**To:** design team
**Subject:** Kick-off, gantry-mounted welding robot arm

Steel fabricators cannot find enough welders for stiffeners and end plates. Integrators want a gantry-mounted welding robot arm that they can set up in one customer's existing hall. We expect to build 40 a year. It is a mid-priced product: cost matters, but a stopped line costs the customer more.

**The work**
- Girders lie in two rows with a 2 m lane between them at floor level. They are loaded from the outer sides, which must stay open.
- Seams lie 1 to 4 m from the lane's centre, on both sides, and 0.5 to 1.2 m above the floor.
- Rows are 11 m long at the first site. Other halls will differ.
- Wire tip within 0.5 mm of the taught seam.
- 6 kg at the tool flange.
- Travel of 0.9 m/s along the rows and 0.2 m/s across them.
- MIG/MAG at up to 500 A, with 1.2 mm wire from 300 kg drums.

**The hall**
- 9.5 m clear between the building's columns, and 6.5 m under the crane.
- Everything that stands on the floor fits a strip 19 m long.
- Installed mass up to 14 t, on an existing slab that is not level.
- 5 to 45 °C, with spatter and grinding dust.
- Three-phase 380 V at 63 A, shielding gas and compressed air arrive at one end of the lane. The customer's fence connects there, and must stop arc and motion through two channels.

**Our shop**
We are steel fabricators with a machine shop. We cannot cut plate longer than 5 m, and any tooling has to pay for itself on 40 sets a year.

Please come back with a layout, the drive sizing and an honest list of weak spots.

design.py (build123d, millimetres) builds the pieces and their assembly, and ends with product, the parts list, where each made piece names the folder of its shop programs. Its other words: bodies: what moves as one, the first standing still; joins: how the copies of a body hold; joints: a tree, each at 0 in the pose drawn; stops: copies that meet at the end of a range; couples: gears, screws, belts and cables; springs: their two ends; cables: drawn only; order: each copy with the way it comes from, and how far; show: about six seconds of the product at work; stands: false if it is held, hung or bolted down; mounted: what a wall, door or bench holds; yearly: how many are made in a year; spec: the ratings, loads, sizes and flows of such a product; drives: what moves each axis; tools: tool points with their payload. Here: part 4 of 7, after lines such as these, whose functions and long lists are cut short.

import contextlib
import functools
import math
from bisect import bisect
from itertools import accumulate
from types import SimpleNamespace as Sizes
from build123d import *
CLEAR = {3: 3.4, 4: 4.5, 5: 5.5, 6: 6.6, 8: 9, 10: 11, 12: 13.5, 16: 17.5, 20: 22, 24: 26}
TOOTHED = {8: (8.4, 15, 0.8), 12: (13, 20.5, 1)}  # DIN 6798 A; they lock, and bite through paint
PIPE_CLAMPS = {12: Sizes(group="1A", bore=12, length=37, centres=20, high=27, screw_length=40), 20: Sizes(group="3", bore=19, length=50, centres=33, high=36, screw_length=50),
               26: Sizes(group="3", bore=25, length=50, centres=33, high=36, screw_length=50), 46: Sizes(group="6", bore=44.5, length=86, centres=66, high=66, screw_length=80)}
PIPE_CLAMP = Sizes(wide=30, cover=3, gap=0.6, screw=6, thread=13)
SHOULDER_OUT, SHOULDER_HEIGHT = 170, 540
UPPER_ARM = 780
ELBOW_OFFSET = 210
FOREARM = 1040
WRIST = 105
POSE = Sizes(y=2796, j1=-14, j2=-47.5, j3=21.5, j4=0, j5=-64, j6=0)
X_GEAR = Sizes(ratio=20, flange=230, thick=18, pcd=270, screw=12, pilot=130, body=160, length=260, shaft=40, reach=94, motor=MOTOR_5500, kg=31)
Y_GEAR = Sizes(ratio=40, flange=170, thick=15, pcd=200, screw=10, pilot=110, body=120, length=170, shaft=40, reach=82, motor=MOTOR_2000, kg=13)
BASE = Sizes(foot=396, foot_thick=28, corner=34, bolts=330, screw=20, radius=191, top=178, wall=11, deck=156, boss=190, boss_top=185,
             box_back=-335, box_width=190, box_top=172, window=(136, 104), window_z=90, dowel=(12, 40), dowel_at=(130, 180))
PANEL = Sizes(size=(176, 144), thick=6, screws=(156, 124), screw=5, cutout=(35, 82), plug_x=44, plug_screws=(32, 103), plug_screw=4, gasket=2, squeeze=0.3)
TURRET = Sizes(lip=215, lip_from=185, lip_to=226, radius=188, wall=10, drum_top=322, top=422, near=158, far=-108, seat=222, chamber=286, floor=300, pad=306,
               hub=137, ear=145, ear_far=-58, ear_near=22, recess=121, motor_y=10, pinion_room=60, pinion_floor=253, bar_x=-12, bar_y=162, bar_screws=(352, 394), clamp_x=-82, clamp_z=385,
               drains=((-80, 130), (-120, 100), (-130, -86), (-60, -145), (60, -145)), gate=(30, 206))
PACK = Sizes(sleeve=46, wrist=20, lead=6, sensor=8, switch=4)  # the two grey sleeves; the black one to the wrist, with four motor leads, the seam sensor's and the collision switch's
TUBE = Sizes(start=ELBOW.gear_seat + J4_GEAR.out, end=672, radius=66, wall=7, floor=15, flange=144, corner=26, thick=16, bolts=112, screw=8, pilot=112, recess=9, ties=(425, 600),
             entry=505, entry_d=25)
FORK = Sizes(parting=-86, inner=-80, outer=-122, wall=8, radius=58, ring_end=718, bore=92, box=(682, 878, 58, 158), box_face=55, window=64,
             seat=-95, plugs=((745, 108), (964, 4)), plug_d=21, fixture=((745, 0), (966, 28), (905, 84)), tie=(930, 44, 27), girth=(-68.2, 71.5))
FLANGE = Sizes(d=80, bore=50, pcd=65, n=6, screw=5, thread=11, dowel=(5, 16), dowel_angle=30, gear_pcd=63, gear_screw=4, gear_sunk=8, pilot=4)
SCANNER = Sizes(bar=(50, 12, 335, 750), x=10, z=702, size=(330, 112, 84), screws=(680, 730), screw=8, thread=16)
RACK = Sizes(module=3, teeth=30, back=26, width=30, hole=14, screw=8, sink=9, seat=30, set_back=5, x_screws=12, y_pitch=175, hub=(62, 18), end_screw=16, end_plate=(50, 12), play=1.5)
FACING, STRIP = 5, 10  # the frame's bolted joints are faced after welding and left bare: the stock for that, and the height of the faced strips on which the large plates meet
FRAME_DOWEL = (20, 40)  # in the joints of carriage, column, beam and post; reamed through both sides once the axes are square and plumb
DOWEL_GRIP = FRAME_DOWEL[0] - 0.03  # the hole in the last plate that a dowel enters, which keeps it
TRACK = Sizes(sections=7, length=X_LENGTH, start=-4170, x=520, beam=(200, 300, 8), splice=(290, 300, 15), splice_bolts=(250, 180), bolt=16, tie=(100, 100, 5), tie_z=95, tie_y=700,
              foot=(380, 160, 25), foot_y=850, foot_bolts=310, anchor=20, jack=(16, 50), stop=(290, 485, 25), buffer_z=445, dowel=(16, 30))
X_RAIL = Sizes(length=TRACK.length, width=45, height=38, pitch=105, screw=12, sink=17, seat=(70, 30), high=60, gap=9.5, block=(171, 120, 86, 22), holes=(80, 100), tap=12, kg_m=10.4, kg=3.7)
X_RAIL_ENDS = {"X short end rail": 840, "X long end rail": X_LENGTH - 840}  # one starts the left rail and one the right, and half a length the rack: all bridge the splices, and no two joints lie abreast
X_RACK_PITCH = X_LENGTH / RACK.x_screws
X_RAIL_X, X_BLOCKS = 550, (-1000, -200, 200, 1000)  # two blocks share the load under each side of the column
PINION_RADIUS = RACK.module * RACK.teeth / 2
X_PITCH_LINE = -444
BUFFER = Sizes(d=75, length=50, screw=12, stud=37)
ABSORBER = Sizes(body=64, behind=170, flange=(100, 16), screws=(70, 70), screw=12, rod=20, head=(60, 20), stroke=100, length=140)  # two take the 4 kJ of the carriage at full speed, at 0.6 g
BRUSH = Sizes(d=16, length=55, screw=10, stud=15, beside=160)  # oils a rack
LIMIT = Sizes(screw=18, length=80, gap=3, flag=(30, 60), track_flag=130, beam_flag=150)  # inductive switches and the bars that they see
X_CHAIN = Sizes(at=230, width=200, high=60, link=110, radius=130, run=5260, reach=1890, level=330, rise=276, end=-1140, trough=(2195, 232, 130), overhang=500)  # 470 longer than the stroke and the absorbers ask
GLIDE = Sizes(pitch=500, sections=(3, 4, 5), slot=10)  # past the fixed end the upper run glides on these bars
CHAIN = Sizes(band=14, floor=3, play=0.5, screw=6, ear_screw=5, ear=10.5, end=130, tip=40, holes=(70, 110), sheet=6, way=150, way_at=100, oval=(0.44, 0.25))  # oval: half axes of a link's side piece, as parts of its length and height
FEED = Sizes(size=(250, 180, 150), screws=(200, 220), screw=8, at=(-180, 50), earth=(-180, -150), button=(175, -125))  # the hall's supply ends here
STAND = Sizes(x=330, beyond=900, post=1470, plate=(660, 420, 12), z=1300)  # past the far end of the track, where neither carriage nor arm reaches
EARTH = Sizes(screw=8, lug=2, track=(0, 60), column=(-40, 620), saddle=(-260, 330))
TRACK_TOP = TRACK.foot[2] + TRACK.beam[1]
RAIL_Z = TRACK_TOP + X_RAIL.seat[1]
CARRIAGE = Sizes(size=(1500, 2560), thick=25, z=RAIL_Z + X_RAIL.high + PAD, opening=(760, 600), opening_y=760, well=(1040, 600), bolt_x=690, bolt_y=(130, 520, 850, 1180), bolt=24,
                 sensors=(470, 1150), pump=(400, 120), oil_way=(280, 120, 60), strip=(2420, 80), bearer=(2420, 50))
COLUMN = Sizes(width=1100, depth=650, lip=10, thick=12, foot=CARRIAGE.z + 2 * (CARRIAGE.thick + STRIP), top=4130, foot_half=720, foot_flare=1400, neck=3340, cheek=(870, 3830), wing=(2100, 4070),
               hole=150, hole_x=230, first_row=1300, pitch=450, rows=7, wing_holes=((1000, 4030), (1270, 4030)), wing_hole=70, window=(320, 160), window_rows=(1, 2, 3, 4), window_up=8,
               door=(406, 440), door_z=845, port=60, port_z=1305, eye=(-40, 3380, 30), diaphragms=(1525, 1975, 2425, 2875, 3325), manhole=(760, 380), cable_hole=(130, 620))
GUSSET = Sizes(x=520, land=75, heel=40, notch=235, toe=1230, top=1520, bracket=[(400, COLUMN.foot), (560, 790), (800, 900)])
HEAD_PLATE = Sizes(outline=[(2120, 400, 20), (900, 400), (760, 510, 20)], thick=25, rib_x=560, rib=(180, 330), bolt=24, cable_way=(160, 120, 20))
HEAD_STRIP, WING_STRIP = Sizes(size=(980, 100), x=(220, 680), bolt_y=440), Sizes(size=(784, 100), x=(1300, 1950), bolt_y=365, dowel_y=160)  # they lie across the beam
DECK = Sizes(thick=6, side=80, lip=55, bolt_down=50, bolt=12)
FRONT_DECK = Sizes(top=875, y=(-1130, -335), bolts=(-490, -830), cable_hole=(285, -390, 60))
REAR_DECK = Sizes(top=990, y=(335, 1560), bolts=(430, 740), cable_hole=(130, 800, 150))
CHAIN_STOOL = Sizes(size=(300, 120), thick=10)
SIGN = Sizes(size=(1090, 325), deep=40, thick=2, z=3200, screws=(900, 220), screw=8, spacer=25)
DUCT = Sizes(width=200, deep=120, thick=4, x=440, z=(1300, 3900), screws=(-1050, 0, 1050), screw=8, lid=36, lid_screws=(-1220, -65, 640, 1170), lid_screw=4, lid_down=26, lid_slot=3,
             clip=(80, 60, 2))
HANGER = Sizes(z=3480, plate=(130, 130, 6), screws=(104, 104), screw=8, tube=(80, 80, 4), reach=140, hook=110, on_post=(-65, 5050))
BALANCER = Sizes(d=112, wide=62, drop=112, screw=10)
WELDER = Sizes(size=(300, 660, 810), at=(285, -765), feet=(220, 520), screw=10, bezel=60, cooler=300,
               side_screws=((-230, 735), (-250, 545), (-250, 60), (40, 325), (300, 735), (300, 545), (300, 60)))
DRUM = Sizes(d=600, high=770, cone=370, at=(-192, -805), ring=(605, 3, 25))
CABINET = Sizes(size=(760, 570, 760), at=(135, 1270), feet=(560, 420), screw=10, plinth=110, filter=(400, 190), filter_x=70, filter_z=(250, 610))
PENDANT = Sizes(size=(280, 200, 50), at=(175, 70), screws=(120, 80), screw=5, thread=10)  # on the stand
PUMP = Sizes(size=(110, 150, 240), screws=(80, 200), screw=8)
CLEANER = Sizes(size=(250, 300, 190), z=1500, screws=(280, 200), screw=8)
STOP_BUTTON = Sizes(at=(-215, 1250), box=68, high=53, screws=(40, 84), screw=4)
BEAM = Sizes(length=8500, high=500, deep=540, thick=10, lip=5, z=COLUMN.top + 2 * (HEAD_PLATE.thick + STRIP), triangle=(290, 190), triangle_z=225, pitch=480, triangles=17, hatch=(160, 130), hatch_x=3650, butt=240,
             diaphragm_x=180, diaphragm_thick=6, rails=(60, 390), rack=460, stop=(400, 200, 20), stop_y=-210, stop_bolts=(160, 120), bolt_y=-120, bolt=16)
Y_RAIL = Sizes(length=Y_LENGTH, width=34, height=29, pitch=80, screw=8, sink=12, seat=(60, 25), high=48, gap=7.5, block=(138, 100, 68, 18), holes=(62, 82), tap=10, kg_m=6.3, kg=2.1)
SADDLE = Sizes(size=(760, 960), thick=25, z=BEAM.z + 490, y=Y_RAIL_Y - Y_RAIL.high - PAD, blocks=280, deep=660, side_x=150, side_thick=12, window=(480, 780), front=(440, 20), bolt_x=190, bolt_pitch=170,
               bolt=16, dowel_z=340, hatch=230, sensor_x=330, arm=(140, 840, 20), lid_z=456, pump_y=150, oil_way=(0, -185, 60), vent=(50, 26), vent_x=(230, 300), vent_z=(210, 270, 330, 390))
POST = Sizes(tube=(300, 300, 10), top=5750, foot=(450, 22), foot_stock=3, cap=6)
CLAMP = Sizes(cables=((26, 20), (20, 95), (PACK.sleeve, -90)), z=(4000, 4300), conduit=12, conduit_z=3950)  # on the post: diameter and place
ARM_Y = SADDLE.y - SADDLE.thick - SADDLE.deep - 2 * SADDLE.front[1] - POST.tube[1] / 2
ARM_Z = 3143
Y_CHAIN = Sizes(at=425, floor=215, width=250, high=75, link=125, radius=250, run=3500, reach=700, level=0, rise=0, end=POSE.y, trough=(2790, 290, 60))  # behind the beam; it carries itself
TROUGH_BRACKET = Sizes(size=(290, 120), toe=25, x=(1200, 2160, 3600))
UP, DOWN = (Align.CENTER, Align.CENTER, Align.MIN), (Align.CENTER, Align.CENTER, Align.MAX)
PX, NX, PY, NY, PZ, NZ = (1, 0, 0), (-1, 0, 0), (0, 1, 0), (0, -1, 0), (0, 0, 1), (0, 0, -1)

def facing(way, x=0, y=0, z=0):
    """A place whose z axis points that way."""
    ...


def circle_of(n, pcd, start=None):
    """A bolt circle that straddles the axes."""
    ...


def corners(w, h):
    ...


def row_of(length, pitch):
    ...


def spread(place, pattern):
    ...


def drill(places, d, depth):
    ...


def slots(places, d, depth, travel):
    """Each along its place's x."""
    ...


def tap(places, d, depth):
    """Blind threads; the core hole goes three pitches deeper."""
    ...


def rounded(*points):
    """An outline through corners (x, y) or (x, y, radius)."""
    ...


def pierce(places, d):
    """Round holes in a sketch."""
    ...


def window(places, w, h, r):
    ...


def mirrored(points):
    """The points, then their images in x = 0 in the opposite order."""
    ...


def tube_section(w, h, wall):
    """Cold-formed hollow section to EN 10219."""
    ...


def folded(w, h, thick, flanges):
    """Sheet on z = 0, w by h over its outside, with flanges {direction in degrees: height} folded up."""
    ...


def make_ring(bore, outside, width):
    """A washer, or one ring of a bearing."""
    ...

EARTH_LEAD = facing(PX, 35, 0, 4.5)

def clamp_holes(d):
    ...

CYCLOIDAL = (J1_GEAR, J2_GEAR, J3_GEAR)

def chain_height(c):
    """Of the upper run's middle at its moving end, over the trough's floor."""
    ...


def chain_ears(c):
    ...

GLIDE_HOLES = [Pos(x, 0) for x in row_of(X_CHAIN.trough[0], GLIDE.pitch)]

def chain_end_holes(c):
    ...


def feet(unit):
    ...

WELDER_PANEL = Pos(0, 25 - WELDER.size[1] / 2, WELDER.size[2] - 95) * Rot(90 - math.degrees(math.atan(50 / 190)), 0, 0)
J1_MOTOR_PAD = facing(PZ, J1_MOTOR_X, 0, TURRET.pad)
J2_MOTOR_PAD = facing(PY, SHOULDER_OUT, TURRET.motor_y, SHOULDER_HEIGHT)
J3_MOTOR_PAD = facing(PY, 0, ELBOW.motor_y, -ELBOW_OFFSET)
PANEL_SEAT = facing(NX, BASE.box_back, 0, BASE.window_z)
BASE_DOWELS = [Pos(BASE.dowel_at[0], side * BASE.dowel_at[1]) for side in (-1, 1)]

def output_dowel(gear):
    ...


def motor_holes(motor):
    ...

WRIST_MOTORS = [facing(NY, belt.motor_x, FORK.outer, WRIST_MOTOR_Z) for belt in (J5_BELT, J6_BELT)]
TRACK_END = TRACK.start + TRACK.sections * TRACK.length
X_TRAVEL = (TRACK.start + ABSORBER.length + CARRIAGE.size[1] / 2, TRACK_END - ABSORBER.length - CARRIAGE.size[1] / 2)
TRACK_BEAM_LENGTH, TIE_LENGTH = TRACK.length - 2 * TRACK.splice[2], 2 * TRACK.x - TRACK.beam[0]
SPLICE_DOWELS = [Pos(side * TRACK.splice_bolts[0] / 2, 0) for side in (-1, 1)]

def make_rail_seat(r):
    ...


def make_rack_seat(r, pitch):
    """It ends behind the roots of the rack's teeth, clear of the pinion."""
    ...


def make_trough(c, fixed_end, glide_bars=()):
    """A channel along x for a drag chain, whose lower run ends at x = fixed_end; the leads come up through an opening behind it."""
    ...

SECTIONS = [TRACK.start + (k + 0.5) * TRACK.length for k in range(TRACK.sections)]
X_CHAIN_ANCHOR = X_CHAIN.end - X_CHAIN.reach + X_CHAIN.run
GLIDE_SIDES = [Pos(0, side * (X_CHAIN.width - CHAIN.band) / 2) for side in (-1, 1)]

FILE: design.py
# ======== Carriage and column

X_DRIVE, X_BRUSH = Pos(X_PITCH_LINE + PINION_RADIUS, 0), Pos(X_PITCH_LINE + BRUSH.d / 2, -BRUSH.beside)
X_BLOCK_PLACES = [Pos(side * X_RAIL_X, y) * Rot(0, 0, 90) for side in (-1, 1) for y in X_BLOCKS]
X_BLOCK_SCREWS = [Pos((block * hole).position) for block in X_BLOCK_PLACES for hole in corners(*X_RAIL.holes)]
FOOT_BOLTS = [p for y in CARRIAGE.bolt_y for p in corners(2 * CARRIAGE.bolt_x, 2 * y)]
X_SWITCHES = [Pos(CARRIAGE.sensors[0], side * CARRIAGE.sensors[1]) for side in (-1, 1)]
HEAD_BOLTS = [p for strip in (HEAD_STRIP, WING_STRIP) for x in strip.x for p in corners(2 * x, 2 * strip.bolt_y)]
FOOT_DOWELS, HEAD_DOWELS = [Pos(side * CARRIAGE.bolt_x, 0) for side in (-1, 1)], [Pos(side * x, WING_STRIP.dowel_y) for side in (-1, 1) for x in WING_STRIP.x]

FOOT_JOINT, HEAD_JOINT = COLUMN.foot - CARRIAGE.thick - STRIP, COLUMN.top + HEAD_PLATE.thick + STRIP
INSIDE = (COLUMN.width - 2 * COLUMN.lip - 2 * COLUMN.thick, COLUMN.depth - 2 * COLUMN.thick)
ROWS = [COLUMN.first_row + k * COLUMN.pitch for k in range(COLUMN.rows)]
WING = [(COLUMN.width / 2, COLUMN.neck), (*COLUMN.cheek, 60), (*COLUMN.wing, 20), (COLUMN.wing[0], COLUMN.top)]
DUCT_MIDDLE = sum(DUCT.z) / 2


def carriage_outline():
    c = CARRIAGE
    with BuildSketch() as outline:
        RectangleRounded(*c.size, 30)
        window([(0, -c.opening_y), (0, c.opening_y)], *c.opening, 60)
    return outline.sketch


def make_carriage_plate():
    """After welding its strips are faced first, and its pads are milled with the plate lying on them"""
    c = CARRIAGE
    with BuildPart() as plate:
        with BuildSketch():
            add(carriage_outline())
            pierce(X_BLOCK_SCREWS, CLEAR[X_RAIL.tap])
            pierce(FOOT_BOLTS, c.bolt)
            pierce(FOOT_DOWELS, DOWEL_GRIP)
            pierce([X_DRIVE], X_GEAR.pilot + RACK.play)  # the play sets the pinion's backlash
            pierce(spread(X_DRIVE, circle_of(4, X_GEAR.pcd)), X_GEAR.screw)
            pierce(X_SWITCHES, LIMIT.screw)
            pierce(spread(Pos(*c.pump), corners(*PUMP.screws)), PUMP.screw)
            pierce([c.oil_way[:2]], c.oil_way[2])
            pierce([X_BRUSH], BRUSH.screw)
        extrude(amount=c.thick)
    return plate.part


def make_pinion_plate():
    """Clamps a rack's pinion against the gearbox's shoulder"""
    return make_ring(CLEAR[RACK.end_screw], *RACK.end_plate)


def make_foot_plate():
    c = CARRIAGE
    with BuildPart() as plate:
        with BuildSketch():
            add(carriage_outline())
            window([(0, 0)], *c.well, 14)
            pierce([p for p in X_BLOCK_SCREWS if abs(p.position.X) > c.well[0] / 2 or abs(p.position.Y) > c.well[1] / 2], 26)
            pierce(X_SWITCHES, 40)
            pierce(FOOT_BOLTS, CLEAR[c.bolt])
            pierce(FOOT_DOWELS, FRAME_DOWEL[0])
        extrude(amount=c.thick)
    return plate.part


def make_strip(size, bolts=(), dowels=()):
    """Flat bar along x, welded on a plate of a bolted joint; faced in one plane with its fellows, and drilled in line with the plate."""
    with BuildPart() as strip:
        with BuildSketch():
            Rectangle(*size)
            for places, d in ((bolts, CLEAR[CARRIAGE.bolt]), (dowels, FRAME_DOWEL[0])):
                if places:
                    pierce(places, d)
        extrude(amount=STRIP)
    return strip.part


def make_foot_strip():
    """Lies along a row of the column's bolts"""
    return make_strip(CARRIAGE.strip, mirrored([(y, 0) for y in CARRIAGE.bolt_y]), [(0, 0)])


def make_bearer_strip():
    """Leads the weight from the column's side straight into the blocks, between their screws"""
    return make_strip(CARRIAGE.bearer)


def make_head_strip():
    return make_strip(HEAD_STRIP.size, mirrored([(HEAD_STRIP.bolt_y, 0)]))


def make_wing_strip():
    return make_strip(WING_STRIP.size, mirrored([(WING_STRIP.bolt_y, 0)]), [(WING_STRIP.dowel_y, 0)])


def column_face():
    c = COLUMN
    with BuildSketch() as outline:
        add(rounded(*mirrored([(c.foot_half, c.foot), (c.width / 2, c.foot_flare), *WING])))
        pierce([(side * c.hole_x, z) for side in (-1, 1) for z in ROWS], c.hole)
        pierce(mirrored(c.wing_holes), c.wing_hole)
        pierce([c.cable_hole], c.hole)
    return outline.sketch


def make_column_front():
    with BuildPart() as face:
        with BuildSketch():
            add(column_face())
            pierce(spread(Pos(0, SIGN.z), corners(*SIGN.screws)), CLEAR[SIGN.screw])
            pierce(spread(Pos(0, HANGER.z), corners(*HANGER.screws)), HANGER.screw)
        extrude(amount=COLUMN.thick)
    return face.part


def make_column_back():
    with BuildPart() as face:
        with BuildSketch():
            add(column_face())
            pierce([(DUCT.x, DUCT_MIDDLE + z) for z in DUCT.screws], DUCT.screw)
            pierce([EARTH.column], EARTH.screw)
        extrude(amount=COLUMN.thick)
    return face.part


def column_side():
    c = COLUMN
    with BuildSketch() as outline:
        with Locations((0, c.foot)):
            Rectangle(INSIDE[1], c.top - c.foot, align=(Align.CENTER, Align.MIN))
        window([(0, ROWS[k] + c.window_up) for k in c.window_rows], *c.window, 20)
        window([(0, c.door_z)], *c.door, 20)
        window([(0, c.port_z)], c.port, c.port, 6)
        pierce([c.eye[:2]], c.eye[2])
    return outline.sketch


def make_column_side():
    with BuildPart() as side:
        extrude(column_side(), amount=COLUMN.thick)
    return side.part


def make_column_far_side():
    """With the threads of nozzle cleaner and stop button"""
    with BuildPart() as side:
        with BuildSketch():
            add(column_side())
            pierce(spread(Pos(0, CLEANER.z), corners(*CLEANER.screws)), CLEANER.screw)
            pierce(spread(Pos(*STOP_BUTTON.at), corners(*STOP_BUTTON.screws)), STOP_BUTTON.screw)
        extrude(amount=COLUMN.thick)
    return side.part


def make_diaphragm(w, h, opening, thick):
    """Its corners are snipped to clear the long welds"""
    with BuildPart() as diaphragm:
        with BuildSketch() as outline:
            Rectangle(w, h)
            chamfer(outline.vertices(), 25)
            RectangleRounded(*opening, 80, mode=Mode.SUBTRACT)
        extrude(amount=thick)
    return diaphragm.part


def make_column_diaphragm():
    return make_diaphragm(*INSIDE, COLUMN.manhole, COLUMN.thick)


def make_gusset(outline, deck):
    with BuildPart() as gusset:
        with BuildSketch():
            Polygon(*outline, align=None)
            pierce([(abs(y), deck.top - DECK.bolt_down) for y in deck.bolts], CLEAR[DECK.bolt])
        extrude(amount=COLUMN.thick)
    return gusset.part


def make_front_gusset():
    g, foot, face = GUSSET, COLUMN.foot, COLUMN.depth / 2
    return make_gusset([(face + g.notch, foot), (g.toe, foot), (g.toe, foot + g.heel), (face + g.land, g.top), (face, g.top), (face, foot + g.notch)], FRONT_DECK)


def make_rear_gusset():
    heel, toe, face = GUSSET.bracket[0], GUSSET.bracket[-1], COLUMN.depth / 2
    return make_gusset([(face, heel[1]), *GUSSET.bracket, (toe[0], REAR_DECK.top), (face, REAR_DECK.top)], REAR_DECK)


def make_wing():
    """The third web of the column's head, between its faces."""
    c, root = COLUMN, COLUMN.width / 2 - COLUMN.lip
    with BuildPart() as wing:
        with BuildSketch():
            add(rounded((root, c.neck), *WING, (root, c.top)))
            pierce(c.wing_holes, c.wing_hole)
        extrude(amount=c.thick)
    return wing.part


def make_head_rib():
    out, down = HEAD_PLATE.rib
    with BuildPart() as rib:
        with BuildSketch():
            Polygon((0, 0), (0, -down), (25, -down), (out, -25), (out, 0), align=None)
        extrude(amount=COLUMN.thick)
    return rib.part


def make_head_flange(holes, dowel_hole):
    h = HEAD_PLATE
    with BuildPart() as plate:
        with BuildSketch():
            add(rounded(*mirrored([*((x, -y, *r) for x, y, *r in reversed(h.outline)), *h.outline])))
            pierce(HEAD_BOLTS, holes)
            pierce(HEAD_DOWELS, dowel_hole)
            window([(DUCT.x, COLUMN.depth / 2 + h.cable_way[1] / 2)], *h.cable_way)  # the cables' way to the beam
        extrude(amount=h.thick)
    return plate.part


def make_head_plate():
    return make_head_flange(CLEAR[HEAD_PLATE.bolt], FRAME_DOWEL[0])


DECK_WIDTH = 2 * GUSSET.x - COLUMN.thick


def deck_place(deck):
    """A deck is folded up, and turned over."""
    return Pos(0, sum(deck.y) / 2, deck.top) * Rot(0, 180, 0)


def make_deck(deck, unit):
    d, middle = DECK, sum(deck.y) / 2
    with BuildPart() as tray:
        add(folded(DECK_WIDTH, deck.y[1] - deck.y[0], d.thick, {0: d.side, 180: d.side, 90: d.lip, 270: d.lip}))
        drill([facing(way, way[0] * DECK_WIDTH / 2, y - middle, d.bolt_down) for way in (PX, NX) for y in deck.bolts], CLEAR[d.bolt], d.thick)
        drill(spread(Pos(-unit.at[0], unit.at[1] - middle, d.thick), corners(*unit.feet)), CLEAR[unit.screw], d.thick)
        drill([Pos(-deck.cable_hole[0], deck.cable_hole[1] - middle, d.thick)], deck.cable_hole[2], d.thick)
    return tray.part


def make_front_deck():
    return make_deck(FRONT_DECK, WELDER)


def make_drum_ring():
    """Keeps the drum in its place when the carriage brakes."""
    inside, thick, high = DRUM.ring
    return make_ring(inside, inside + 2 * thick, high)


def make_rear_deck():
    return make_deck(REAR_DECK, CABINET)


TROUGH_FLOOR = TRACK.tie_z + TRACK.tie[1] / 2 + CHAIN.sheet
STOOL_TOP = TROUGH_FLOOR + chain_height(X_CHAIN) - X_CHAIN.high / 2


def make_chain_stool():
    s = CHAIN_STOOL
    with BuildPart() as stool:
        add(folded(*s.size, s.thick, {0: STOOL_TOP - COLUMN.foot, 180: STOOL_TOP - COLUMN.foot}))
        drill(spread(Pos(0, 0, s.thick), corners(*CHAIN.holes[::-1])), CLEAR[CHAIN.screw], s.thick)
    return stool.part


def make_sign():
    with BuildPart() as sign:
        add(folded(*SIGN.size, SIGN.thick, dict.fromkeys((0, 90, 180, 270), SIGN.deep)))
    return sign.part


def make_sign_spacer():
    length = SIGN.deep - SIGN.thick
    with BuildPart() as spacer:
        Cylinder(SIGN.spacer / 2, length, align=UP)
        tap([Pos(0, 0, length)], SIGN.screw, 18)
    return spacer.part


def make_duct():
    d = DUCT
    with BuildPart() as duct:
        add(folded(d.width - 2 * d.thick, d.z[1] - d.z[0], d.thick, dict.fromkeys((0, 180), d.deep - 3 * d.thick)))
        drill([Pos(0, y, d.thick) for y in d.screws], CLEAR[d.screw], d.thick)
        drill([facing(way, way[0] * (d.width / 2 - d.thick), -y, d.deep - d.lid_down) for way in (PX, NX) for y in d.lid_screws], d.lid_screw, d.thick)
    return duct.part


def make_duct_lid():
    """It hangs on one screw a side; the others pass through slots."""
    d = DUCT
    with BuildPart() as lid:
        add(folded(d.width, d.z[1] - d.z[0], d.thick, {0: d.lid, 180: d.lid}))
        for way in (PX, NX):
            first, anchor, *others = (facing(way, way[0] * d.width / 2, y, d.lid_down) for y in d.lid_screws)
            drill([anchor], CLEAR[d.lid_screw], d.thick)
            slots([first, *others], CLEAR[d.lid_screw], d.thick, d.lid_slot)
    return lid.part


def make_hanger_plate():
    with BuildPart() as plate:
        with BuildSketch():
            RectangleRounded(*HANGER.plate[:2], 6)
            pierce(corners(*HANGER.screws), CLEAR[HANGER.screw])
        extrude(amount=HANGER.plate[2])
    return plate.part


def make_hanger_arm():
    with BuildPart() as arm:
        extrude(tube_section(*HANGER.tube), amount=HANGER.reach)
        drill([facing(NY, 0, -HANGER.tube[1] / 2, HANGER.hook)], CLEAR[BALANCER.screw], HANGER.tube[2])
    return arm.part


# ======== Beam, saddle and post

BEAM_INSIDE = (BEAM.deep - 2 * BEAM.thick, BEAM.high - 2 * BEAM.lip - 2 * BEAM.thick)
BEAM_QUARTERS, BEAM_THIRDS = row_of(BEAM.length, Y_RAIL.length), row_of(BEAM.length, Y_CHAIN.trough[0] + 10)
BEAM_DIAPHRAGMS = [BEAM.diaphragm_x + k * BEAM.pitch for k in range(BEAM.triangles // 2)]  # to each side, one between every two openings, clear of the webs' butts and the hatch
BUFFER_Z = BEAM.z + BEAM.triangle_z
Y_PITCH_LINE = BEAM.z + BEAM.rack + RACK.hole
Y_DRIVE = Pos(0, Y_PITCH_LINE + PINION_RADIUS - SADDLE.z)
Y_BRUSH = Pos(BRUSH.beside + 40, Y_PITCH_LINE + BRUSH.d / 2 - SADDLE.z)
Y_PUMP = Pos(0, SADDLE.deep / 2 - SADDLE.pump_y) * Rot(0, 0, -90)  # on the saddle's lower lid
Y_BLOCK_PLACES = [Pos(side * SADDLE.blocks, BEAM.z + z - SADDLE.z) for side in (-1, 1) for z in BEAM.rails]
Y_SWITCHES = [Pos(side * SADDLE.sensor_x, BUFFER_Z - SADDLE.z) for side in (-1, 1)]
POST_BOLTS = [Pos(side * SADDLE.bolt_x, z) for side in (-1, 1) for z in row_of(SADDLE.size[1], SADDLE.bolt_pitch)]
POST_DOWELS = [Pos(side * SADDLE.bolt_x, side * SADDLE.dowel_z) for side in (-1, 1)]
POST_LENGTH = POST.top - ARM_Z - POST.foot[1]


def make_web(start, end):
    b, (wide, high) = BEAM, BEAM.triangle
    opening = rounded((-wide / 2, -high / 2, 10), (wide / 2, -high / 2, 10), (0, high / 2, 10))
    with BuildPart() as web:
        with BuildSketch():
            with Locations((start, 0)):
                Rectangle(end - start, b.high, align=Align.MIN)
            with Locations(*(Pos(x, b.triangle_z) * Rot(0, 0, 180 * (k % 2 == 0)) for k, x in enumerate(row_of(b.triangles * b.pitch, b.pitch)))):
                add(opening, mode=Mode.SUBTRACT)
        extrude(amount=b.thick)
    return web.part


def make_beam_long_web():
    return make_web(-BEAM.length / 2, BEAM.butt)


def make_beam_short_web():
    return make_web(BEAM.butt, BEAM.length / 2)


def make_beam_chord():
    """Half of the beam's length; the butt welds of chords and webs are staggered."""
    with BuildPart() as chord:
        with BuildSketch():
            Rectangle(BEAM.length / 2, BEAM_INSIDE[0], align=(Align.MIN, Align.CENTER))
            window([(BEAM.hatch_x, 0)], *BEAM.hatch, 10)
        extrude(amount=BEAM.thick)
    return chord.part


def make_beam_diaphragm():
    return make_diaphragm(*BEAM_INSIDE, (300, 300), BEAM.diaphragm_thick)


def make_beam_end():
    b = BEAM
    with BuildPart() as end:
        with BuildSketch():
            Rectangle(*BEAM_INSIDE)
            pierce(spread(Pos(b.bolt_y, b.triangle_z - b.high / 2), corners(*b.stop_bolts)), b.bolt)
        extrude(amount=b.stop[2])
    return end.part


def make_beam_seat():
    return make_head_flange(HEAD_PLATE.bolt, DOWEL_GRIP)


def make_beam_rail_seat():
    return make_rail_seat(Y_RAIL)


def make_beam_rack_seat():
    return make_rack_seat(Y_RAIL, RACK.y_pitch)


def make_beam_stop():
    b = BEAM
    with BuildPart() as stop:
        with BuildSketch():
            with Locations((b.stop_y, 0)):
                RectangleRounded(*b.stop[:2], 14)
            pierce(spread(Pos(b.bolt_y, 0), corners(*b.stop_bolts)), CLEAR[b.bolt])
            pierce([(SADDLE.y - SADDLE.thick / 2, 0)], BUFFER.screw)
        extrude(amount=b.stop[2])
    return stop.part


def make_beam_trough():
    return make_trough(Y_CHAIN, Y_CHAIN.run - Y_CHAIN.end - Y_CHAIN.reach)


def make_trough_bracket():
    (out, down), toe = TROUGH_BRACKET.size, TROUGH_BRACKET.toe
    with BuildPart() as bracket:
        with BuildSketch():
            Polygon((0, 0), (0, -down), (toe, -down), (out, -toe), (out, 0), align=None)
        extrude(amount=BEAM.thick)
    return bracket.part


def make_saddle_plate():
    s = SADDLE
    with BuildPart() as plate:
        with BuildSketch():
            RectangleRounded(*s.size, 20)
            pierce([block * hole for block in Y_BLOCK_PLACES for hole in corners(*Y_RAIL.holes)], CLEAR[Y_RAIL.tap])
            pierce([Y_DRIVE], Y_GEAR.pilot + RACK.play)
            pierce(spread(Y_DRIVE, circle_of(4, Y_GEAR.pcd)), Y_GEAR.screw)
            pierce(Y_SWITCHES, LIMIT.screw)
            pierce([EARTH.saddle], EARTH.screw)
            pierce([Y_BRUSH], BRUSH.screw)
            pierce([s.oil_way[:2]], s.oil_way[2])
            window([(x, z) for x in s.vent_x for z in s.vent_z], *s.vent, 6)
        extrude(amount=s.thick)
    return plate.part


def make_saddle_side():
    s = SADDLE
    with BuildPart() as side:
        with BuildSketch():
            Rectangle(s.deep, s.size[1] - 20)
            RectangleRounded(*s.window, 30, mode=Mode.SUBTRACT)
        extrude(amount=s.side_thick)
    return side.part


def make_saddle_lid():
    s = SADDLE
    with BuildPart() as lid:
        with BuildSketch():
            Rectangle(2 * (s.side_x - s.side_thick), s.deep)
            pierce(spread(Y_PUMP, corners(*PUMP.screws)), PUMP.screw)
        extrude(amount=s.side_thick)
    return lid.part


def make_saddle_front():
    """Faced after welding, parallel to the pads."""
    s = SADDLE
    with BuildPart() as front:
        with BuildSketch():
            RectangleRounded(s.front[0], s.size[1], 12)
            pierce(POST_BOLTS, CLEAR[s.bolt])
            pierce(POST_DOWELS, FRAME_DOWEL[0])
            window([Y_DRIVE], s.hatch, s.hatch, 20)  # the drive goes in here
        extrude(amount=s.front[1])
    return front.part


def make_chain_arm():
    """Takes the beam's drag chain along"""
    wide, long, thick = SADDLE.arm
    with BuildPart() as arm:
        with BuildSketch():
            Rectangle(wide, long, align=(Align.CENTER, Align.MIN))
            pierce(spread(Pos(0, Y_CHAIN.at - SADDLE.y), corners(*CHAIN.holes)), CLEAR[CHAIN.screw])
        extrude(amount=thick)
    return arm.part


def clamp_places(y):
    """On the post, from its lower end."""
    return [Location(Plane((-POST.tube[0] / 2, y, z - ARM_Z - POST.foot[1]), x_dir=PZ, z_dir=NX)) for z in CLAMP.z]


CONDUIT_CLAMP = facing(PY, 0, POST.tube[1] / 2, CLAMP.conduit_z - ARM_Z - POST.foot[1])
POST_HANGER = facing(NX, -POST.tube[0] / 2, HANGER.on_post[0], HANGER.on_post[1] - ARM_Z - POST.foot[1]) * Rot(0, 0, 180)


def make_post():
    with BuildPart() as post:
        extrude(tube_section(*POST.tube), amount=POST_LENGTH)
        drill([place * hole for d, y in CLAMP.cables for place in clamp_places(y) for hole in clamp_holes(d)], PIPE_CLAMP.screw, POST.tube[2])
        drill(spread(CONDUIT_CLAMP, clamp_holes(CLAMP.conduit)), PIPE_CLAMP.screw, POST.tube[2])
        drill(spread(POST_HANGER, corners(*HANGER.screws)), HANGER.screw, POST.tube[2])
    return post.part


def make_post_flange():
    """Faced after welding, square to the post's foot."""
    s = SADDLE
    with BuildPart() as flange:
        with BuildSketch():
            RectangleRounded(s.front[0], s.size[1], 12)
            pierce(POST_BOLTS, s.bolt)
            pierce(POST_DOWELS, DOWEL_GRIP)
        extrude(amount=s.front[1])
    return flange.part


def make_post_foot():
    """Faced after welding; two dowels clock the arm."""
    with BuildPart() as foot:
        with BuildSketch():
            RectangleRounded(POST.foot[0], POST.foot[0], 30)
            pierce(corners(BASE.bolts, BASE.bolts), BASE.screw)
            pierce(BASE_DOWELS, BASE.dowel[0])
            pierce([(0, 0)], 120)
        extrude(amount=POST.foot[1])
    return foot.part


def make_post_cap():
    wide, deep, wall = POST.tube
    with BuildPart() as cap:
        with BuildSketch():
            RectangleRounded(wide - wall, deep - wall, 1.5 * wall)
        extrude(amount=POST.cap)
    return cap.part


# ======== Where everything goes, in the order of assembly

MOUNT = Pos(POSE.y, ARM_Y, ARM_Z) * Rot(180, 0, 0)
F1 = MOUNT * Rot(0, 0, POSE.j1)
F2 = F1 * Pos(SHOULDER_OUT, 0, SHOULDER_HEIGHT) * Rot(0, POSE.j2, 0)
F3 = F2 * Pos(0, 0, UPPER_ARM) * Rot(0, POSE.j3, 0) * Pos(0, 0, ELBOW_OFFSET)
F4 = F3 * Rot(POSE.j4, 0, 0)
F5 = F4 * Pos(FOREARM, 0, 0) * Rot(0, POSE.j5, 0)
F6 = F5 * Pos(WRIST, 0, 0) * Rot(0, 90, 0) * Rot(0, 0, POSE.j6)
FLIP = Rot(180, 0, 0)
SADDLE_BACK = facing(NY, POSE.y, SADDLE.y, SADDLE.z)
X_GEARBOX = Pos(0, 0, CARRIAGE.z + CARRIAGE.thick) * X_DRIVE
Y_GEARBOX = SADDLE_BACK * Pos(0, 0, SADDLE.thick) * Y_DRIVE
X_MOTOR, Y_MOTOR = X_GEARBOX * Pos(0, 0, X_GEAR.length), Y_GEARBOX * Pos(0, 0, Y_GEAR.length) * Rot(0, 0, -90)
J1_MOTOR, J2_MOTOR, J3_MOTOR = (frame * pad * Rot(0, 0, 90) for frame, pad in ((F1, J1_MOTOR_PAD), (F1, J2_MOTOR_PAD), (F3, J3_MOTOR_PAD)))
J5_MOTOR, J6_MOTOR = (F4 * pad * FLIP * Rot(0, 0, 180) for pad in WRIST_MOTORS)
X_CHAIN_START = Pos(X_CHAIN.at, X_CHAIN.end - X_CHAIN.reach, TROUGH_FLOOR) * Rot(0, 0, 90)
BEAM_TOP = BEAM.z + BEAM.high - BEAM.lip
Y_CHAIN_FLOOR = BEAM.z + Y_CHAIN.floor
Y_CHAIN_START = Pos(Y_CHAIN.end + Y_CHAIN.reach, Y_CHAIN.at, Y_CHAIN_FLOOR) * Rot(0, 0, 180)
Y_CHAIN_ANCHOR = Y_CHAIN.end + Y_CHAIN.reach - Y_CHAIN.run
Y_PUMP_AT = Pos(POSE.y, SADDLE.y - SADDLE.thick - SADDLE.deep / 2, SADDLE.z - SADDLE.lid_z + SADDLE.side_thick / 2) * Y_PUMP
X_BRUSH_AT, Y_BRUSH_AT = Pos(0, 0, CARRIAGE.z) * X_BRUSH * FLIP, SADDLE_BACK * Y_BRUSH * FLIP
POST_AT = Pos(POSE.y, ARM_Y, ARM_Z + POST.foot[1])
WELDER_AT, DRUM_AT, CABINET_AT = Pos(*WELDER.at, FRONT_DECK.top), Pos(*DRUM.at, FRONT_DECK.top), Pos(*CABINET.at, REAR_DECK.top)
FAR_SIDE = facing(PX, COLUMN.lip - COLUMN.width / 2) * FLIP * Rot(0, 0, 180)
HANGERS = [facing(NY, 0, -COLUMN.depth / 2, HANGER.z), POST_AT * POST_HANGER]
HOOKS = [hanger * facing(PY, 0, -HANGER.tube[1] / 2, HANGER.plate[2] + HANGER.hook) for hanger in HANGERS]
STAND_AT = Pos(STAND.x, TRACK_END + STAND.beyond)
STAND_FACE = STAND_AT * facing(PY, 0, TRACK.tie[1] / 2 + STAND.plate[2], STAND.z) * Rot(0, 0, 180)
FEED_AT, PENDANT_AT, FIXED_BUTTON = (STAND_FACE * Pos(*at) for at in (FEED.at, PENDANT.at, FEED.button))
TRACK_EARTH = facing(PY, TRACK.x, TRACK_END + TRACK.stop[2], TRACK_TOP - TRACK.beam[1] / 2) * Rot(0, 0, 180) * Pos(*EARTH.track) * Rot(0, 0, -90)
EARTHS = [STAND_FACE * Pos(*FEED.earth), facing(PY, EARTH.column[0], COLUMN.depth / 2, EARTH.column[1]) * Rot(0, 0, -90),
          SADDLE_BACK * Pos(*EARTH.saddle, SADDLE.thick) * Rot(0, 0, 180)]
PANEL_FACE = MOUNT * PANEL_SEAT * Pos(0, 0, PANEL.gasket - PANEL.squeeze + PANEL.thick)
SCANNER_BACK = F1 * facing(PY, SCANNER.x, TURRET.bar_y + SCANNER.bar[1], SCANNER.z)
FORK_TIE = F4 * Pos(FORK.tie[0], 0, FORK.tie[1]) * Rot(0, FORK.tie[2], 0) * facing(PX)
PACK_END = F4 * facing(PX, TUBE.ties[0] + 15, -TUBE.radius - PACK.wrist / 2)
HOLDER = F1 * facing(PY, TURRET.clamp_x, TURRET.bar_y, TURRET.clamp_z)
PLACES, BODIES, JOINS, STEPS = {}, {"track": []}, [], [[]]


def up(z):
    return Pos(0, 0, z)


def point(place, x=0, y=0, z=0):
    return [round(v, 3) for v in (place * Pos(x, y, z)).position]


def axis(place):
    return [round(v, 7) for v in (Plane(place).z_dir if isinstance(place, Location) else place)]


def book(name, part_of, places):
    """Books copies of a piece on a body, and gives their names."""
    known = PLACES.setdefault(name, [])
    places = [places] if isinstance(places, Location) else places
    names = [f"{name}-{len(known) + k + 1}" for k in range(len(places))]
    known += places
    BODIES.setdefault(part_of, []).extend(names)
    return names


def step(names, way, travel, **more):
    STEPS[-1].append({"put": names, **(more or {"from": axis(way), "travel": travel})} if STEPS[-1] else {"put": names})
    return names


def put(name, part_of, places, way=PZ, travel=200, **more):
    return step(book(name, part_of, places), way, travel, **more)


def unit(way, travel, *parts, **more):
    """The parts (name, body, place) of one bought unit."""
    return step([name for part in parts for name in book(*part)], way, travel, **more)


@contextlib.contextmanager
def group(name, way=PZ, travel=300):
    STEPS.append([])
    yield
    steps = STEPS.pop()
    step([f"@{name}"], way, travel)
    STEPS[-1].insert(-1, {"group": name, "steps": steps})


def join(kind, these, those):
    JOINS.extend([a, b, kind] for a in these for b in those)
    return these


def screws(part_of, places, d, length, kind="Cap screw", **more):
    return put(f"{kind} M{d}x{length}", part_of, places, places[0], length + 2, **more)


def screws_singly(part_of, places, *size):
    for place in places:
        screws(part_of, [place], *size)


def nuts(part_of, places, d, **more):
    return put(f"Nut M{d}", part_of, places, places[0], 30, **more)


def meshing(angle, wheel, pinion):
    """The turn of a pinion that lies at that angle from its wheel."""
    return Rot(0, 0, angle + 180 + (180 + angle * wheel) / pinion)


def motor(m, place, part_of, rotor, spin=Rot(0, 0, 0), **more):
    return unit(place, m.reach + 40, (f"Motor {m.watts} W", part_of, place), (f"Rotor {m.watts} W", rotor, place * spin), **more)


def motor_screws(m, place, part_of, length):
    screws(part_of, spread(place * up(m.plate), motor_holes(m)), m.screw, length)


def reducer(name, g, place, fixed, output, rotor, link, spin=Rot(0, 0, 0)):
    """A dowel clocks the output to the link that it carries."""
    unit(place, g.deep + g.stub + 30, (f"{name} reducer case", fixed, place), (f"{name} reducer output", output, link), (f"{name} reducer input", rotor, place * spin))
    dowel = put("Dowel" if g.dowel == FLANGE.dowel else "Reducer dowel", output, link * up(g.out - g.dowel[1] / 2) * output_dowel(g), place, 20)
    join("press", dowel, [f"{name} reducer output-1"])
    if g in CYCLOIDAL:
        put(f"{name} O-ring", fixed, place * up(-10), in_place="opened")


def bearing(name, place, inner, outer, way):
    return unit(way, 110, (f"{name} inner ring", inner, place), (f"{name} outer ring", outer, place))


def travel_drive(name, g, place, motor_place, part_of, screw_lengths):
    with group(f"{name} gearbox", place, 500):
        unit(place, 0, (f"{name} gearbox case", part_of, place), (f"{name} gearbox output", f"{name} pinion", place), (f"{name} gearbox input", f"{name} rotor", motor_place * up(-g.length)))
        end = place * up(-g.reach - 1) * FLIP
        put(f"{name} pinion", f"{name} pinion", end * FLIP, end, 60)
        put("Pinion plate", f"{name} pinion", end, end, 20)
        screws(f"{name} pinion", [end * up(RACK.end_plate[1])], RACK.end_screw, 40, "Bolt")
    screws(part_of, spread(place * up(g.thick), circle_of(4, g.pcd)), g.screw, screw_lengths[0])
    motor(g.motor, motor_place, part_of, f"{name} rotor", **({"path": [[0, -70, 0], [500, 0, 0]]} if name == "Y" else {}))
    motor_screws(g.motor, motor_place, part_of, screw_lengths[1])


def grommet(part_of, place, d, wall):
    join("press", put(f"Grommet {d}", part_of, place, place, 20), wall)


def weld_foot_strips(plate, way):
    """On the plate's side that looks that way."""
    turn = Rot(0, 0, 90) * Rot(180 * (way == NZ), 0, 0) * up(-STRIP)
    for name, x in (("Foot strip", CARRIAGE.bolt_x), ("Bearer strip", X_RAIL_X)):
        join("weld", put(name, "carriage", [Pos(side * x, 0, FOOT_JOINT) * turn for side in (-1, 1)], way, 30), plate)


def weld_head_strips(plate, way):
    turn = Rot(0, 0, 90) * Rot(180 * (way == NZ), 0, 0) * up(-STRIP)
    for name, strip in (("Head strip", HEAD_STRIP), ("Wing strip", WING_STRIP)):
        join("weld", put(name, "carriage", [Pos(side * x, 0, HEAD_JOINT) * turn for side in (-1, 1) for x in strip.x], way, 30), plate)


def dowel_joint(part_of, faces, plate):
    """Half in each side of the joint, and tight in this plate; they are driven in against the places' z."""
    length = FRAME_DOWEL[1]
    join("press", put("Frame dowel", part_of, [face * up(-length / 2) for face in faces], faces[0], 2 * length), plate)


def pipe_clamps(part_of, places, d, way=None):
    c, p = PIPE_CLAMPS[d], PIPE_CLAMP
    put(f"Pipe clamp {d}", part_of, places, way or places[0], 100)
    screws(part_of, [place * up(c.high + p.cover) * hole for place in places for hole in clamp_holes(d)], p.screw, c.screw_length)


def toothed(part_of, places, d, **more):
    """Washers; gives their faces."""
    put(f"Toothed washer {d}", part_of, places, places[0], 20, **more)
    return [place * up(TOOTHED[d][2]) for place in places]


def earth(part_of, place):
    """On a spot that is masked from the paint, with a toothed washer on each side of the lug."""
    lug = toothed(part_of, [place], EARTH.screw)[0]
    put("Earth lug", part_of, lug, place, 20)
    screws(part_of, toothed(part_of, [lug * up(EARTH.lug)], EARTH.screw), EARTH.screw, 16)


def earth_lead(place):
    return place * up(TOOTHED[EARTH.screw][2]) * EARTH_LEAD


def stop_button(part_of, place):
    unit(place, 100, ("Stop button box", part_of, place), ("Stop button head", part_of, place * up(STOP_BUTTON.high)))
    screws(part_of, spread(place * up(4), corners(*STOP_BUTTON.screws)), STOP_BUTTON.screw, 12)


def lubricator(part_of, place, travel, windows=False):
    """In the saddle, its screws come in by the side windows."""
    put("Lubricator", part_of, place, PZ, travel)
    heads = spread(place * up(5), corners(*PUMP.screws))
    for side in (-1, 1):
        way = {"path": [[0, 0, 120], [400 * side, 0, 0]]} if windows else {}
        screws(part_of, [head for head in heads if side * (head.position.X - place.position.X) > 0], PUMP.screw, 16, **way)


def buffer(part_of, inward, wall):
    put("Buffer", part_of, inward, inward, 50)
    nuts(part_of, [inward * FLIP * up(wall)], BUFFER.screw)


def limit_switches(part_of, faces, plate):
    """Screwed in until the gap is right, and locked on the plate, whose face lies that far behind theirs."""
    put("Limit switch", part_of, faces, faces[0], 80)
    put("Switch nut", part_of, [face * up(plate) for face in faces], faces[0], 60)


def hang_balancer(name, part_of, hanger, hook):
    with group(f"{part_of} hanger", hanger):
        plate = put("Hanger plate", part_of, hanger)
        join("weld", put("Hanger arm", part_of, hanger * up(HANGER.plate[2]), hanger), plate)
    screws(part_of, spread(hanger * up(HANGER.plate[2]), corners(*HANGER.screws)), HANGER.screw, 16)
    put(name, part_of, hook, NZ, 30)
    put(f"Nut M{BALANCER.screw}", part_of, hook * up(HANGER.tube[2]), PZ, 16)


def lay_lengths(line, names, lead):
    """A rail or the rack, butted from end to end: a first piece that is lead long, a whole length over each splice, and the rest."""
    first, whole, last = names
    ends = [TRACK.start, *(TRACK.start + lead + k * TRACK.length for k in range(TRACK.sections)), TRACK_END]
    for name, start, end in zip([first, *[whole] * (TRACK.sections - 1), last], ends, ends[1:]):
        put(name, "track", Pos(0, (start + end) / 2) * line)


def rail_screws(r, part_of, seats, length):
    screws(part_of, [place * Pos(x, 0, r.height - r.sink) for place in seats for x in row_of(r.length, r.pitch)], r.screw, length)


def rack_screws(r, part_of, seats, pitch):
    screws(part_of, [place * Pos(x, -RACK.hole, RACK.width - RACK.sink) for place in seats for x in row_of(r.length, pitch)], RACK.screw, 35)

def lay_track():
    t, middle = TRACK, TRACK_TOP - TRACK.beam[1] / 2
    for k, y in enumerate(SECTIONS):
        with group(f"track section {k + 1}", PY, 400):
            sides = [put("Track beam", "track", facing(PY, -t.x, y - TRACK_BEAM_LENGTH / 2, middle))]
            ties = put("Track tie", "track", [facing(PX, -TIE_LENGTH / 2, y + s * t.tie_y, t.tie_z) for s in (-1, 1)], PX)
            sides.append(put("Track beam", "track", facing(PY, t.x, y - TRACK_BEAM_LENGTH / 2, middle), PX))
            for side, beam in zip((-1, 1), sides):
                join("weld", ties, beam)
                for way in (NY, PY):
                    join("weld", put("Splice plate", "track", facing(way, side * t.x, y + way[1] * TRACK_BEAM_LENGTH / 2, middle), way), beam)
                join("weld", put("Track foot", "track", [Pos(side * t.x, y + s * t.foot_y) for s in (-1, 1)], NZ), beam)
                join("weld", put("Track rail seat", "track", Pos(side * X_RAIL_X, y, TRACK_TOP) * Rot(0, 0, 90)), beam)
            join("weld", put("Track rack seat", "track", Pos(X_PITCH_LINE - RACK.hole, y, TRACK_TOP) * Rot(0, 0, 90)), sides[0])
            trough, at = ("Track trough", y) if k else ("Track end trough", y - X_CHAIN.overhang / 2)
            join("weld", put(trough, "track", Pos(X_CHAIN.at, at, TROUGH_FLOOR - CHAIN.sheet) * Rot(0, 0, 90)), ties)
            if k in (0, t.sections - 1):
                at = X_TRAVEL[k > 0] + X_SWITCHES[k > 0].position.Y + (-1 if k else 1) * (LIMIT.track_flag / 2 - ABSORBER.stroke)
                join("weld", put("Track flag", "track", Pos(CARRIAGE.sensors[0], at, TRACK_TOP) * Rot(0, 0, 90)), sides[1])
        if k:
            splices = [facing(NY, side * t.x, y - t.length / 2, middle) for side in (-1, 1)]
            holes = [p for splice in splices for p in spread(splice, corners(*t.splice_bolts))]
            for n, splice in enumerate(splices):
                join("press", put("Splice dowel", "track", spread(splice, SPLICE_DOWELS), NY, 40), [f"Splice plate-{4 * k + 2 * n + 1}"])
            screws("track", [p * up(t.splice[2]) for p in holes], t.bolt, 50, "Bolt")
            nuts("track", [p * FLIP * up(t.splice[2]) for p in holes], t.bolt)
    grommet("track", Pos(X_CHAIN.at, X_CHAIN_ANCHOR + CHAIN.way_at, TROUGH_FLOOR), CHAIN.way, ["Track trough-2"])
    bars = [Pos(X_CHAIN.at, SECTIONS[k], TROUGH_FLOOR) * Rot(0, 0, 90) * side for k in GLIDE.sections for side in GLIDE_SIDES]
    put("Glide bar", "track", bars)
    screws("track", [bar * up(CHAIN.ear) * hole for bar in bars for hole in GLIDE_HOLES], CHAIN.ear_screw, 16)
    short, long = X_RAIL_ENDS
    for side, first, last in ((-1, short, long), (1, long, short)):
        line = Pos(side * X_RAIL_X, 0, RAIL_Z) * Rot(0, 0, 90)
        lay_lengths(line, (first, "X rail", last), X_RAIL_ENDS[first])
        rail_screws(X_RAIL, "track", [Pos(0, y) * line for y in SECTIONS], 35)
    line = Pos(X_PITCH_LINE, 0, RAIL_Z) * Rot(0, 0, -90)
    lay_lengths(line, ("X end rack", "X rack", "X end rack"), t.length / 2)
    rack_screws(X_RAIL, "track", [Pos(0, y) * line for y in SECTIONS], X_RACK_PITCH)
    put("X block", "carriage", spread(up(RAIL_Z), X_BLOCK_PLACES), NY, 5400)
    for way, y in ((NY, t.start), (PY, TRACK_END)):
        for side in (-1, 1):
            stop = facing(way, side * t.x, y, middle) * Rot(0, 0, 180 * (way == PY))
            put("Track stop", "track", stop, way)
            screws("track", spread(stop * up(t.stop[2]), corners(*t.splice_bolts)), t.bolt, 60, "Bolt")
            nuts("track", spread(stop * FLIP * up(t.splice[2]), corners(*t.splice_bolts)), t.bolt)
            absorber = stop * Pos(0, t.buffer_z - middle) * FLIP
            put("Shock absorber", "track", absorber, absorber, ABSORBER.behind + 20)
            screws("track", spread(absorber * up(ABSORBER.flange[1]), corners(*ABSORBER.screws)), ABSORBER.screw, 40)
    earth("track", TRACK_EARTH)


def set_up_stand():
    with group("stand", PY, 400):
        foot = put("Track foot", "track", STAND_AT)
        post = join("weld", put("Stand post", "track", STAND_AT * up(TRACK.foot[2])), foot)
        join("weld", put("Feed plate", "track", STAND_FACE * up(-STAND.plate[2]), PY, 60), post)
    put("Feed box", "track", FEED_AT, PY)
    screws("track", spread(FEED_AT * up(4), corners(*FEED.screws)), FEED.screw, 12)
    earth("track", EARTHS[0])
    stop_button("track", FIXED_BUTTON)
    put("Pendant", "track", PENDANT_AT, PY)
    screws("track", spread(PENDANT_AT * FLIP * up(STAND.plate[2]), corners(*PENDANT.screws)), PENDANT.screw, 20)


def build_carriage():
    c, top = CARRIAGE, up(CARRIAGE.z + CARRIAGE.thick)
    with group("carriage plate"):
        plate = put("Carriage plate", "carriage", up(c.z))
        join("weld", put("Carriage pad", "carriage", [up(c.z) * block * FLIP for block in X_BLOCK_PLACES], NZ, 30), plate)
        weld_foot_strips(plate, PZ)
        put("Oil brush", "carriage", X_BRUSH_AT, NZ, 30)
    grommet("carriage", top * Pos(*c.oil_way[:2]), c.oil_way[2], plate)
    screws("carriage", spread(top, X_BLOCK_SCREWS), X_RAIL.tap, 55)
    travel_drive("X", X_GEAR, X_GEARBOX, X_MOTOR, "carriage", (40, 35))
    seen = TRACK_TOP + LIMIT.flag[1] + LIMIT.gap
    limit_switches("carriage", spread(up(seen), X_SWITCHES), c.z + c.thick - seen)
    lubricator("carriage", top * Pos(*c.pump), 200)


def build_column():
    c, face, inner = COLUMN, COLUMN.depth / 2, INSIDE[0] / 2
    with group("column", PZ, 900):
        back = put("Column back", "carriage", facing(NY, y=face))
        sides = put("Column side", "carriage", facing(PX, inner), NY) + put("Column far side", "carriage", FAR_SIDE * up(-c.thick), NY)
        join("weld", put("Column diaphragm", "carriage", [up(z) for z in c.diaphragms], NY, 700), back + sides)
        faces = back + put("Column front", "carriage", facing(NY, y=c.thick - face), NY)
        join("weld", sides, faces)
        wings = [put("Wing", "carriage", Rot(0, 0, turn) * facing(NY, y=c.thick / 2), way) for turn, way in ((0, PX), (180, NX))]
        for wing, side in zip(wings, sides):
            join("weld", wing, [side])
        foot = join("weld", put("Foot plate", "carriage", up(c.foot - CARRIAGE.thick), NZ), faces + sides)
        head = join("weld", put("Head plate", "carriage", up(c.top)), faces + sides + wings[0] + wings[1])
        for name, turn, way, wall in (("Rear gusset", Rot(0, 0, 0), PY, faces[:1]), ("Front gusset", Rot(0, 0, 180), NY, faces[1:])):
            join("weld", put(name, "carriage", [turn * facing(PX, side * GUSSET.x - c.thick / 2) for side in (-1, 1)], way), wall + foot)
            join("weld", put("Head rib", "carriage", [turn * facing(PX, k * HEAD_PLATE.rib_x - c.thick / 2, face, c.top) for k in (-1, 0, 1)], way), wall + head)
        join("weld", put("Chain stool", "carriage", Pos(X_CHAIN.at, X_CHAIN.end - 20, STOOL_TOP) * FLIP), foot)
        weld_foot_strips(foot, NZ)
        weld_head_strips(head, PZ)
    for side in (-1, 1):
        screws("carriage", [up(c.foot) * p for p in FOOT_BOLTS if side * p.position.X > 0], CARRIAGE.bolt, 70, "Bolt")
    dowel_joint("carriage", spread(up(FOOT_JOINT), FOOT_DOWELS), ["Carriage plate-1"])
    for way, wall in zip((PY, NY), faces):
        for x, z in (c.cable_hole, (c.hole_x, ROWS[0]), *[(-c.hole_x, ROWS[2])] * (way == NY)):
            grommet("carriage", facing(way, x, way[1] * face, z), c.hole, [wall])
    earth("carriage", EARTHS[1])
    drag_chain("X", X_CHAIN, X_CHAIN_START, "track", "carriage", NY, 5400)
    screws("carriage", [X_CHAIN_START * p * FLIP * up(X_CHAIN.high + CHAIN_STOOL.thick) for p in chain_end_holes(X_CHAIN)], CHAIN.screw, 25,
           path=[[0, 0, -40], [0, 300, 0], [0, 0, 400], [0, -1000, 0]])
    put("Nozzle cleaner", "carriage", FAR_SIDE * Pos(0, CLEANER.z), NX)
    screws("carriage", spread(FAR_SIDE * Pos(0, CLEANER.z, 5), corners(*CLEANER.screws)), CLEANER.screw, 16)
    stop_button("carriage", FAR_SIDE * Pos(*STOP_BUTTON.at))
    # sign, balancer and duct
    sign = facing(PY, 0, -face - SIGN.deep, SIGN.z)
    with group("sign", NY, 100):
        tray = put("Sign", "carriage", sign)
        join("weld", put("Sign spacer", "carriage", spread(sign * up(SIGN.thick), corners(*SIGN.screws)), PY, 70), tray)
    screws("carriage", spread(sign * up(SIGN.deep + c.thick), corners(*SIGN.screws)), SIGN.screw, 25)
    hang_balancer("Balancer", "carriage", HANGERS[0], HOOKS[0])
    duct, d = facing(PY, DUCT.x, face, DUCT_MIDDLE), DUCT
    put("Duct", "carriage", duct, PY)
    screws("carriage", [duct * Pos(0, y, d.thick) for y in d.screws], d.screw, 12)
    lid = duct * up(d.deep) * FLIP
    put("Duct lid", "carriage", lid, PY)
    for way in (PX, NX):
        clips = [facing(way, d.x + way[0] * d.width / 2, face + d.deep - d.lid_down, DUCT_MIDDLE + y) * Rot(0, 0, 180) for y in d.lid_screws]
        put("Duct clip", "carriage", clips, way, 20)
        screws("carriage", [clip * up(d.clip[2]) for clip in clips], d.lid_screw, 10, "Button screw")


def drag_chain(name, c, start, fixed, moving, way, travel):
    unit(way, travel, (f"{name} chain lower run", fixed, start), (f"{name} chain upper run", moving, start))
    screws(fixed, spread(start * up(CHAIN.ear), chain_ears(c)), CHAIN.ear_screw, 16)


def load_decks():
    w, deep, high = WELDER.size
    for name, deck, rider, place in (("Front deck", FRONT_DECK, WELDER, WELDER_AT), ("Rear deck", REAR_DECK, CABINET, CABINET_AT)):
        with group(name.lower(), NY if deck is FRONT_DECK else PY, 1400):
            tray = put(name, "carriage", deck_place(deck))
            if rider is WELDER:
                join("weld", put("Drum ring", "carriage", DRUM_AT), tray)
            grommet("carriage", Pos(*deck.cable_hole[:2], deck.top), deck.cable_hole[2], tray)
            if rider is WELDER:
                unit(PZ, 100, ("Power source case", "carriage", place), ("Power source front", "carriage", place), ("Power source panel", "carriage", place * WELDER_PANEL),
                     ("Power source handle", "carriage", [place * Pos(0, y, high) for y in (85 - deep / 2, deep / 2 - 40)]))
            else:
                unit(PZ, 100, ("Control cabinet", "carriage", place), ("Cabinet filter", "carriage", [place * facing(NY, CABINET.filter_x, -CABINET.size[1] / 2, z) for z in CABINET.filter_z]),
                     ("Cabinet vent", "carriage", place * facing(PX, CABINET.size[0] / 2, 40, 300)))
            screws("carriage", [place * p * up(DECK.thick) for p in feet(rider)], rider.screw, 20)
        for way in (PX, NX):
            holes = [facing(way, way[0] * GUSSET.x, y, deck.top - DECK.bolt_down) for y in deck.bolts]
            from_below = [[-30 * way[0], 0, 0], [0, 0, -70], [0, math.copysign(1400, deck.y[0]), 0]]
            screws("carriage", toothed("carriage", [p * up(COLUMN.thick / 2) for p in holes], DECK.bolt), DECK.bolt, 35, "Bolt")
            nuts("carriage", toothed("carriage", [p * FLIP * up(COLUMN.thick / 2 + DECK.thick) for p in holes], DECK.bolt, path=from_below), DECK.bolt, path=from_below)
    drum = unit(NY, 900, ("Wire drum", "carriage", DRUM_AT), ("Drum cone", "carriage", DRUM_AT * up(DRUM.high)), path=[[0, 0, 2 * DRUM.ring[2]], [0, -900, 0]])
    join("rests", drum[:1], ["Front deck-1"])
